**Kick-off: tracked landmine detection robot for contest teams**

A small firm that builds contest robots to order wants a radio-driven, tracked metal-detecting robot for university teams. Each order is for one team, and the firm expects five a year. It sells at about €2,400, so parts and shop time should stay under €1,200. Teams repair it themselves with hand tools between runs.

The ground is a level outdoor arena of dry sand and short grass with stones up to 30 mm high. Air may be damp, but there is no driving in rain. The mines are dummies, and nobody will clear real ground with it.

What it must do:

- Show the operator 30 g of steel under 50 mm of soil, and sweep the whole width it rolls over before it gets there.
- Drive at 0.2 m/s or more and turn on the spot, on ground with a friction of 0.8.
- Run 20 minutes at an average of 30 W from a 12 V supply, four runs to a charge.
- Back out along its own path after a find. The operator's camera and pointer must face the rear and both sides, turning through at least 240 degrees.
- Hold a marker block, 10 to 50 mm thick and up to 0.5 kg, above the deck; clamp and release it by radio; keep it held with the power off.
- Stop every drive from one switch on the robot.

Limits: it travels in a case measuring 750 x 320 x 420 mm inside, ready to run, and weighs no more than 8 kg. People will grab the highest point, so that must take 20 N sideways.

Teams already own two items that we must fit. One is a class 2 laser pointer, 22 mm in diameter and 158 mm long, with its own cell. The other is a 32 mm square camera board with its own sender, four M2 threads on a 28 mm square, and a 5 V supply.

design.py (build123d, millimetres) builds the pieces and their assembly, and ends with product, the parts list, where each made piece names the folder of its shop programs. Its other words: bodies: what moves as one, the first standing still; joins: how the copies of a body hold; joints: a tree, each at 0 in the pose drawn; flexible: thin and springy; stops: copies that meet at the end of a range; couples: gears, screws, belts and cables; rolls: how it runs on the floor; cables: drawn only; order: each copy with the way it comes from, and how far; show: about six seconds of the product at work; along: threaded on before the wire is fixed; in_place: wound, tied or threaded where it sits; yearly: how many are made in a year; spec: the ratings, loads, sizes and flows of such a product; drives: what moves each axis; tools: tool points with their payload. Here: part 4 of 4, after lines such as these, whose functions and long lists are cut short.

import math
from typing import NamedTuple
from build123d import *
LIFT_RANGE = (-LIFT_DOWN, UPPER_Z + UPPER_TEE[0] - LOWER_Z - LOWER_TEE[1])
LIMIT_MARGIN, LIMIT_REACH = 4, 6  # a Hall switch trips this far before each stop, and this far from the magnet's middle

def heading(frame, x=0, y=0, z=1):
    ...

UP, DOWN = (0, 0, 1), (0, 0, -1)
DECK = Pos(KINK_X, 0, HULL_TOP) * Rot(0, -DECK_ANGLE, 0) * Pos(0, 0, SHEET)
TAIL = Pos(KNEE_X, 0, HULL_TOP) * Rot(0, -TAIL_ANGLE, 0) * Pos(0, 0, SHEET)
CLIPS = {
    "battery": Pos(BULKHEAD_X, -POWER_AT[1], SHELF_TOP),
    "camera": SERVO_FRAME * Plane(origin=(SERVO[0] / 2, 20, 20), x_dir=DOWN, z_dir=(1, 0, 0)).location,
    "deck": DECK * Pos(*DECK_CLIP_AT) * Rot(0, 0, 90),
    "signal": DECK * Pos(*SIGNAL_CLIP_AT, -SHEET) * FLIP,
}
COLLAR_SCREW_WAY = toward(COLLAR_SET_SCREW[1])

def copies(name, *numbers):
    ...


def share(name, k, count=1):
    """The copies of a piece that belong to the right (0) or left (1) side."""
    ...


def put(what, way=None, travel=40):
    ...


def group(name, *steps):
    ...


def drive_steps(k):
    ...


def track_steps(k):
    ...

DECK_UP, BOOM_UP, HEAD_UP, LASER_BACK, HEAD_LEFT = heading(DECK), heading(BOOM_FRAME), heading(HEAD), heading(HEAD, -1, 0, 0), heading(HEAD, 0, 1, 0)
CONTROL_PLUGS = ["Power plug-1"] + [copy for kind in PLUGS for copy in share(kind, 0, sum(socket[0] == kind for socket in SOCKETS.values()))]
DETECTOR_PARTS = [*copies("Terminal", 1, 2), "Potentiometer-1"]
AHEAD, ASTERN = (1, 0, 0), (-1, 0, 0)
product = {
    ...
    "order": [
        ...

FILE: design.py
        *drive_steps(0), *drive_steps(1), *track_steps(0), *track_steps(1),
        group("coil", put("Coil former-1"), {"put": ["Search coil-1"], "in_place": "wound"}, {"put": copies("Coil tape", 1, 2), "in_place": "wound"}),
        group(
            "search head", put("Lower pad-1"), put("Boom-1", BOOM_UP), put("@coil", BOOM_UP), put(copies("Coil splice", 1, 2), BOOM_UP), {"put": ["Boom tie-1"], "in_place": "tied"},
            put("Upper pad-1", BOOM_UP),
        ),
        put("@search head", BOOM_UP, 80), put("Boom clamp-1", BOOM_UP, 60), put(copies("Clamp screw", 1, 2, 3), DOWN, 60),
        put("Coil plug-1", AHEAD, 15), put("Cable clip-1", UP, 60), put(copies("Cover post", 1, 2), DECK_UP),
        group(
            "deck", put("Cover-1"), put("Doubler-1", DOWN, 30), {"put": ["Edge strip-1"], "path": [heading(DECK, -20, 0, 0), DECK_UP * 10]}, put("Cable clip-3", DECK_UP), put("Cable clip-4", -DECK_UP),
            group("base", put("Servo base-1"), put(share("Base insert", 0, 4), -HEAD_UP, 20), put(copies("Base insert", 5, 6), DOWN, 20)),
            put("@base", UP), put(copies("Cover screw", 5, 6), DOWN), put(["Servo-1", "Servo shaft-1"], HEAD_UP), put(share("Servo screw", 0, 4), HEAD_UP, 50), put("Cable clip-2", heading(CLIPS["camera"]), 15),
            group("detector", put("Detector board-1"), put(DETECTOR_PARTS, DECK_UP)),
            put(copies("Board spacer", 7, 8, 9, 10), DECK_UP), put("@detector", DECK_UP), put(share("Detector screw", 0, 4), DECK_UP), put(share("Detector nut", 0, 4), -DECK_UP),
            put(copies("Lamp", 1, 2), DECK_UP), put("Switch panel-1", DECK_UP), put("Main switch-1", -DECK_UP), put("Switch nut-1", DECK_UP),
        ),
        put("@deck", UP, 80), put(copies("Cover screw", 1, 2), UP), put(copies("Cover screw", 3, 4), heading(TAIL)),
        put(copies("Post screw", 1, 2), DECK_UP, 50),
        group(
            "mast", put("Mast foot-1"), put("Mast pipe-1", UP), put("Foot pin-1", ASTERN, 20),
            group(
                "carriage", put("Lower tee-1"), put("Limit magnet-1", AHEAD), put("Lower hub-1", (1, 0, 0)), put("Lift nut-1", UP, 50), put("Nut clip-1", (0, -1, 0), 25),
                put("Lower paddle-1", (1, 0, 0)), put(share("Paddle screw", 1, 4), (1, 0, 0)),
            ),
            put("@carriage", UP, 150),
            group(
                "upper jaw", put("Upper tee-1"), put("Upper hub-1", AHEAD), put("Branch screw-1", UP),
                put(["Rod bearing outer-1", "Rod bearing inner-1"], UP), put(["Rod bearing outer-2", "Rod bearing inner-2"], DOWN),
                group("lead screw", put("Lift rod-1"), put("Coupling-1", UP, 50), put("Rod screw-1", AHEAD)), put("@lead screw", UP, 190),
                put("Rod shim-1", DOWN, 150), put("Rod nut-1", DOWN, 150),  # run up until the bearings have no play
                put("Upper paddle-1", AHEAD), put(share("Paddle screw", 0, 4), AHEAD),
            ),
            put("@upper jaw", UP, 190),  # the rod is screwed down through the lift nut
            group("cap", put("Mast cap-1"), put("Limit board-1", DOWN)), put("@cap", UP, 160), put("Tee screw-1", ASTERN, 25),
            group("lift motor", put("Motor collar-1"), put(["Lift motor-1", "Lift rotor-1"], UP, 50), put(copies("Motor screw", 1, 2), DOWN), put("Collar set screw-1", COLLAR_SCREW_WAY)),
            put("@lift motor", UP), put(copies("Collar screw", 1, 2), UP, 70), put("Coupling screw-1", AHEAD),
            put(copies("Terminal sleeve", 1, 2), UP, 20), put("Lead sleeve-1", AHEAD, 20), {"put": ["Motor tie-1", "Foot tie-1"], "in_place": "tied"},
        ),
        put("@mast", UP, 130), put(share("Mast screw", 0, 3), DOWN, 60),
        put("Horn-1", HEAD_UP), put("Horn screw-1", HEAD_UP), put("Head foot-1", HEAD_UP), put(copies("Head screw", 1, 2), HEAD_UP),
        group(
            "sight", put("Head tee-1"), put("Laser insert-1", HEAD_LEFT), put("Laser-1", LASER_BACK, 120), put("Laser screw-1", HEAD_LEFT),
            group("eye", put("Camera disc-1"), put("Camera-1", LASER_BACK), put(share("Camera screw", 0, 4), -LASER_BACK)), put("@eye", LASER_BACK, 80),
            {"put": ["Head tie-1"], "in_place": "tied"},
        ),
        put("@sight", HEAD_UP), put("Neck screw-1", HEAD_LEFT),
        group("control", put("Control board-1"), put(CONTROL_PLUGS, DOWN)),
        put(share("Board spacer", 0, 6), DOWN, 60), put("@control", DOWN, 60), put(share("Floor spacer", 0, 6), DOWN, 60), put(share("Control screw", 0, 6), DOWN, 60),
        put("Receiver-1", DOWN, 60),  # all leads are plugged in now, from below
        group(
            "battery tray", put("Floor-1"), put("Battery-1", UP), group("strap", put("Battery strap-1"), put("Battery pad-1", DOWN, 60)), put("@strap", UP, 60),
            put(copies("Strap screw", 1, 2), DOWN, 25), put(copies("Strap nut", 1, 2), UP, 60), put(["Fuse holder-1", "Battery plug-1"], UP),
        ),
        put("@battery tray", DOWN, 70), put(copies("Hull screw", *range(15, 21)), DOWN, 30),
    ],
    "show": [
        {"move": {"roll": 300, "pan": 140}, "seconds": 1.8},
        {"light": True, "seconds": 0.4},
        {"move": {"lift": LIFT_RANGE[0] + LIMIT_MARGIN, "pan": 0}, "seconds": 1},
        {"move": {"lift": LIFT_RANGE[1] - LIMIT_MARGIN, "pan": -100}, "seconds": 2.2},
        {"move": {"roll": 0, "lift": 0, "pan": 0}, "seconds": 1.6},
    ],
    "spec": {"grams": 6000, "volts": 12, "watts": 30, "run_hours": 0.33},
}
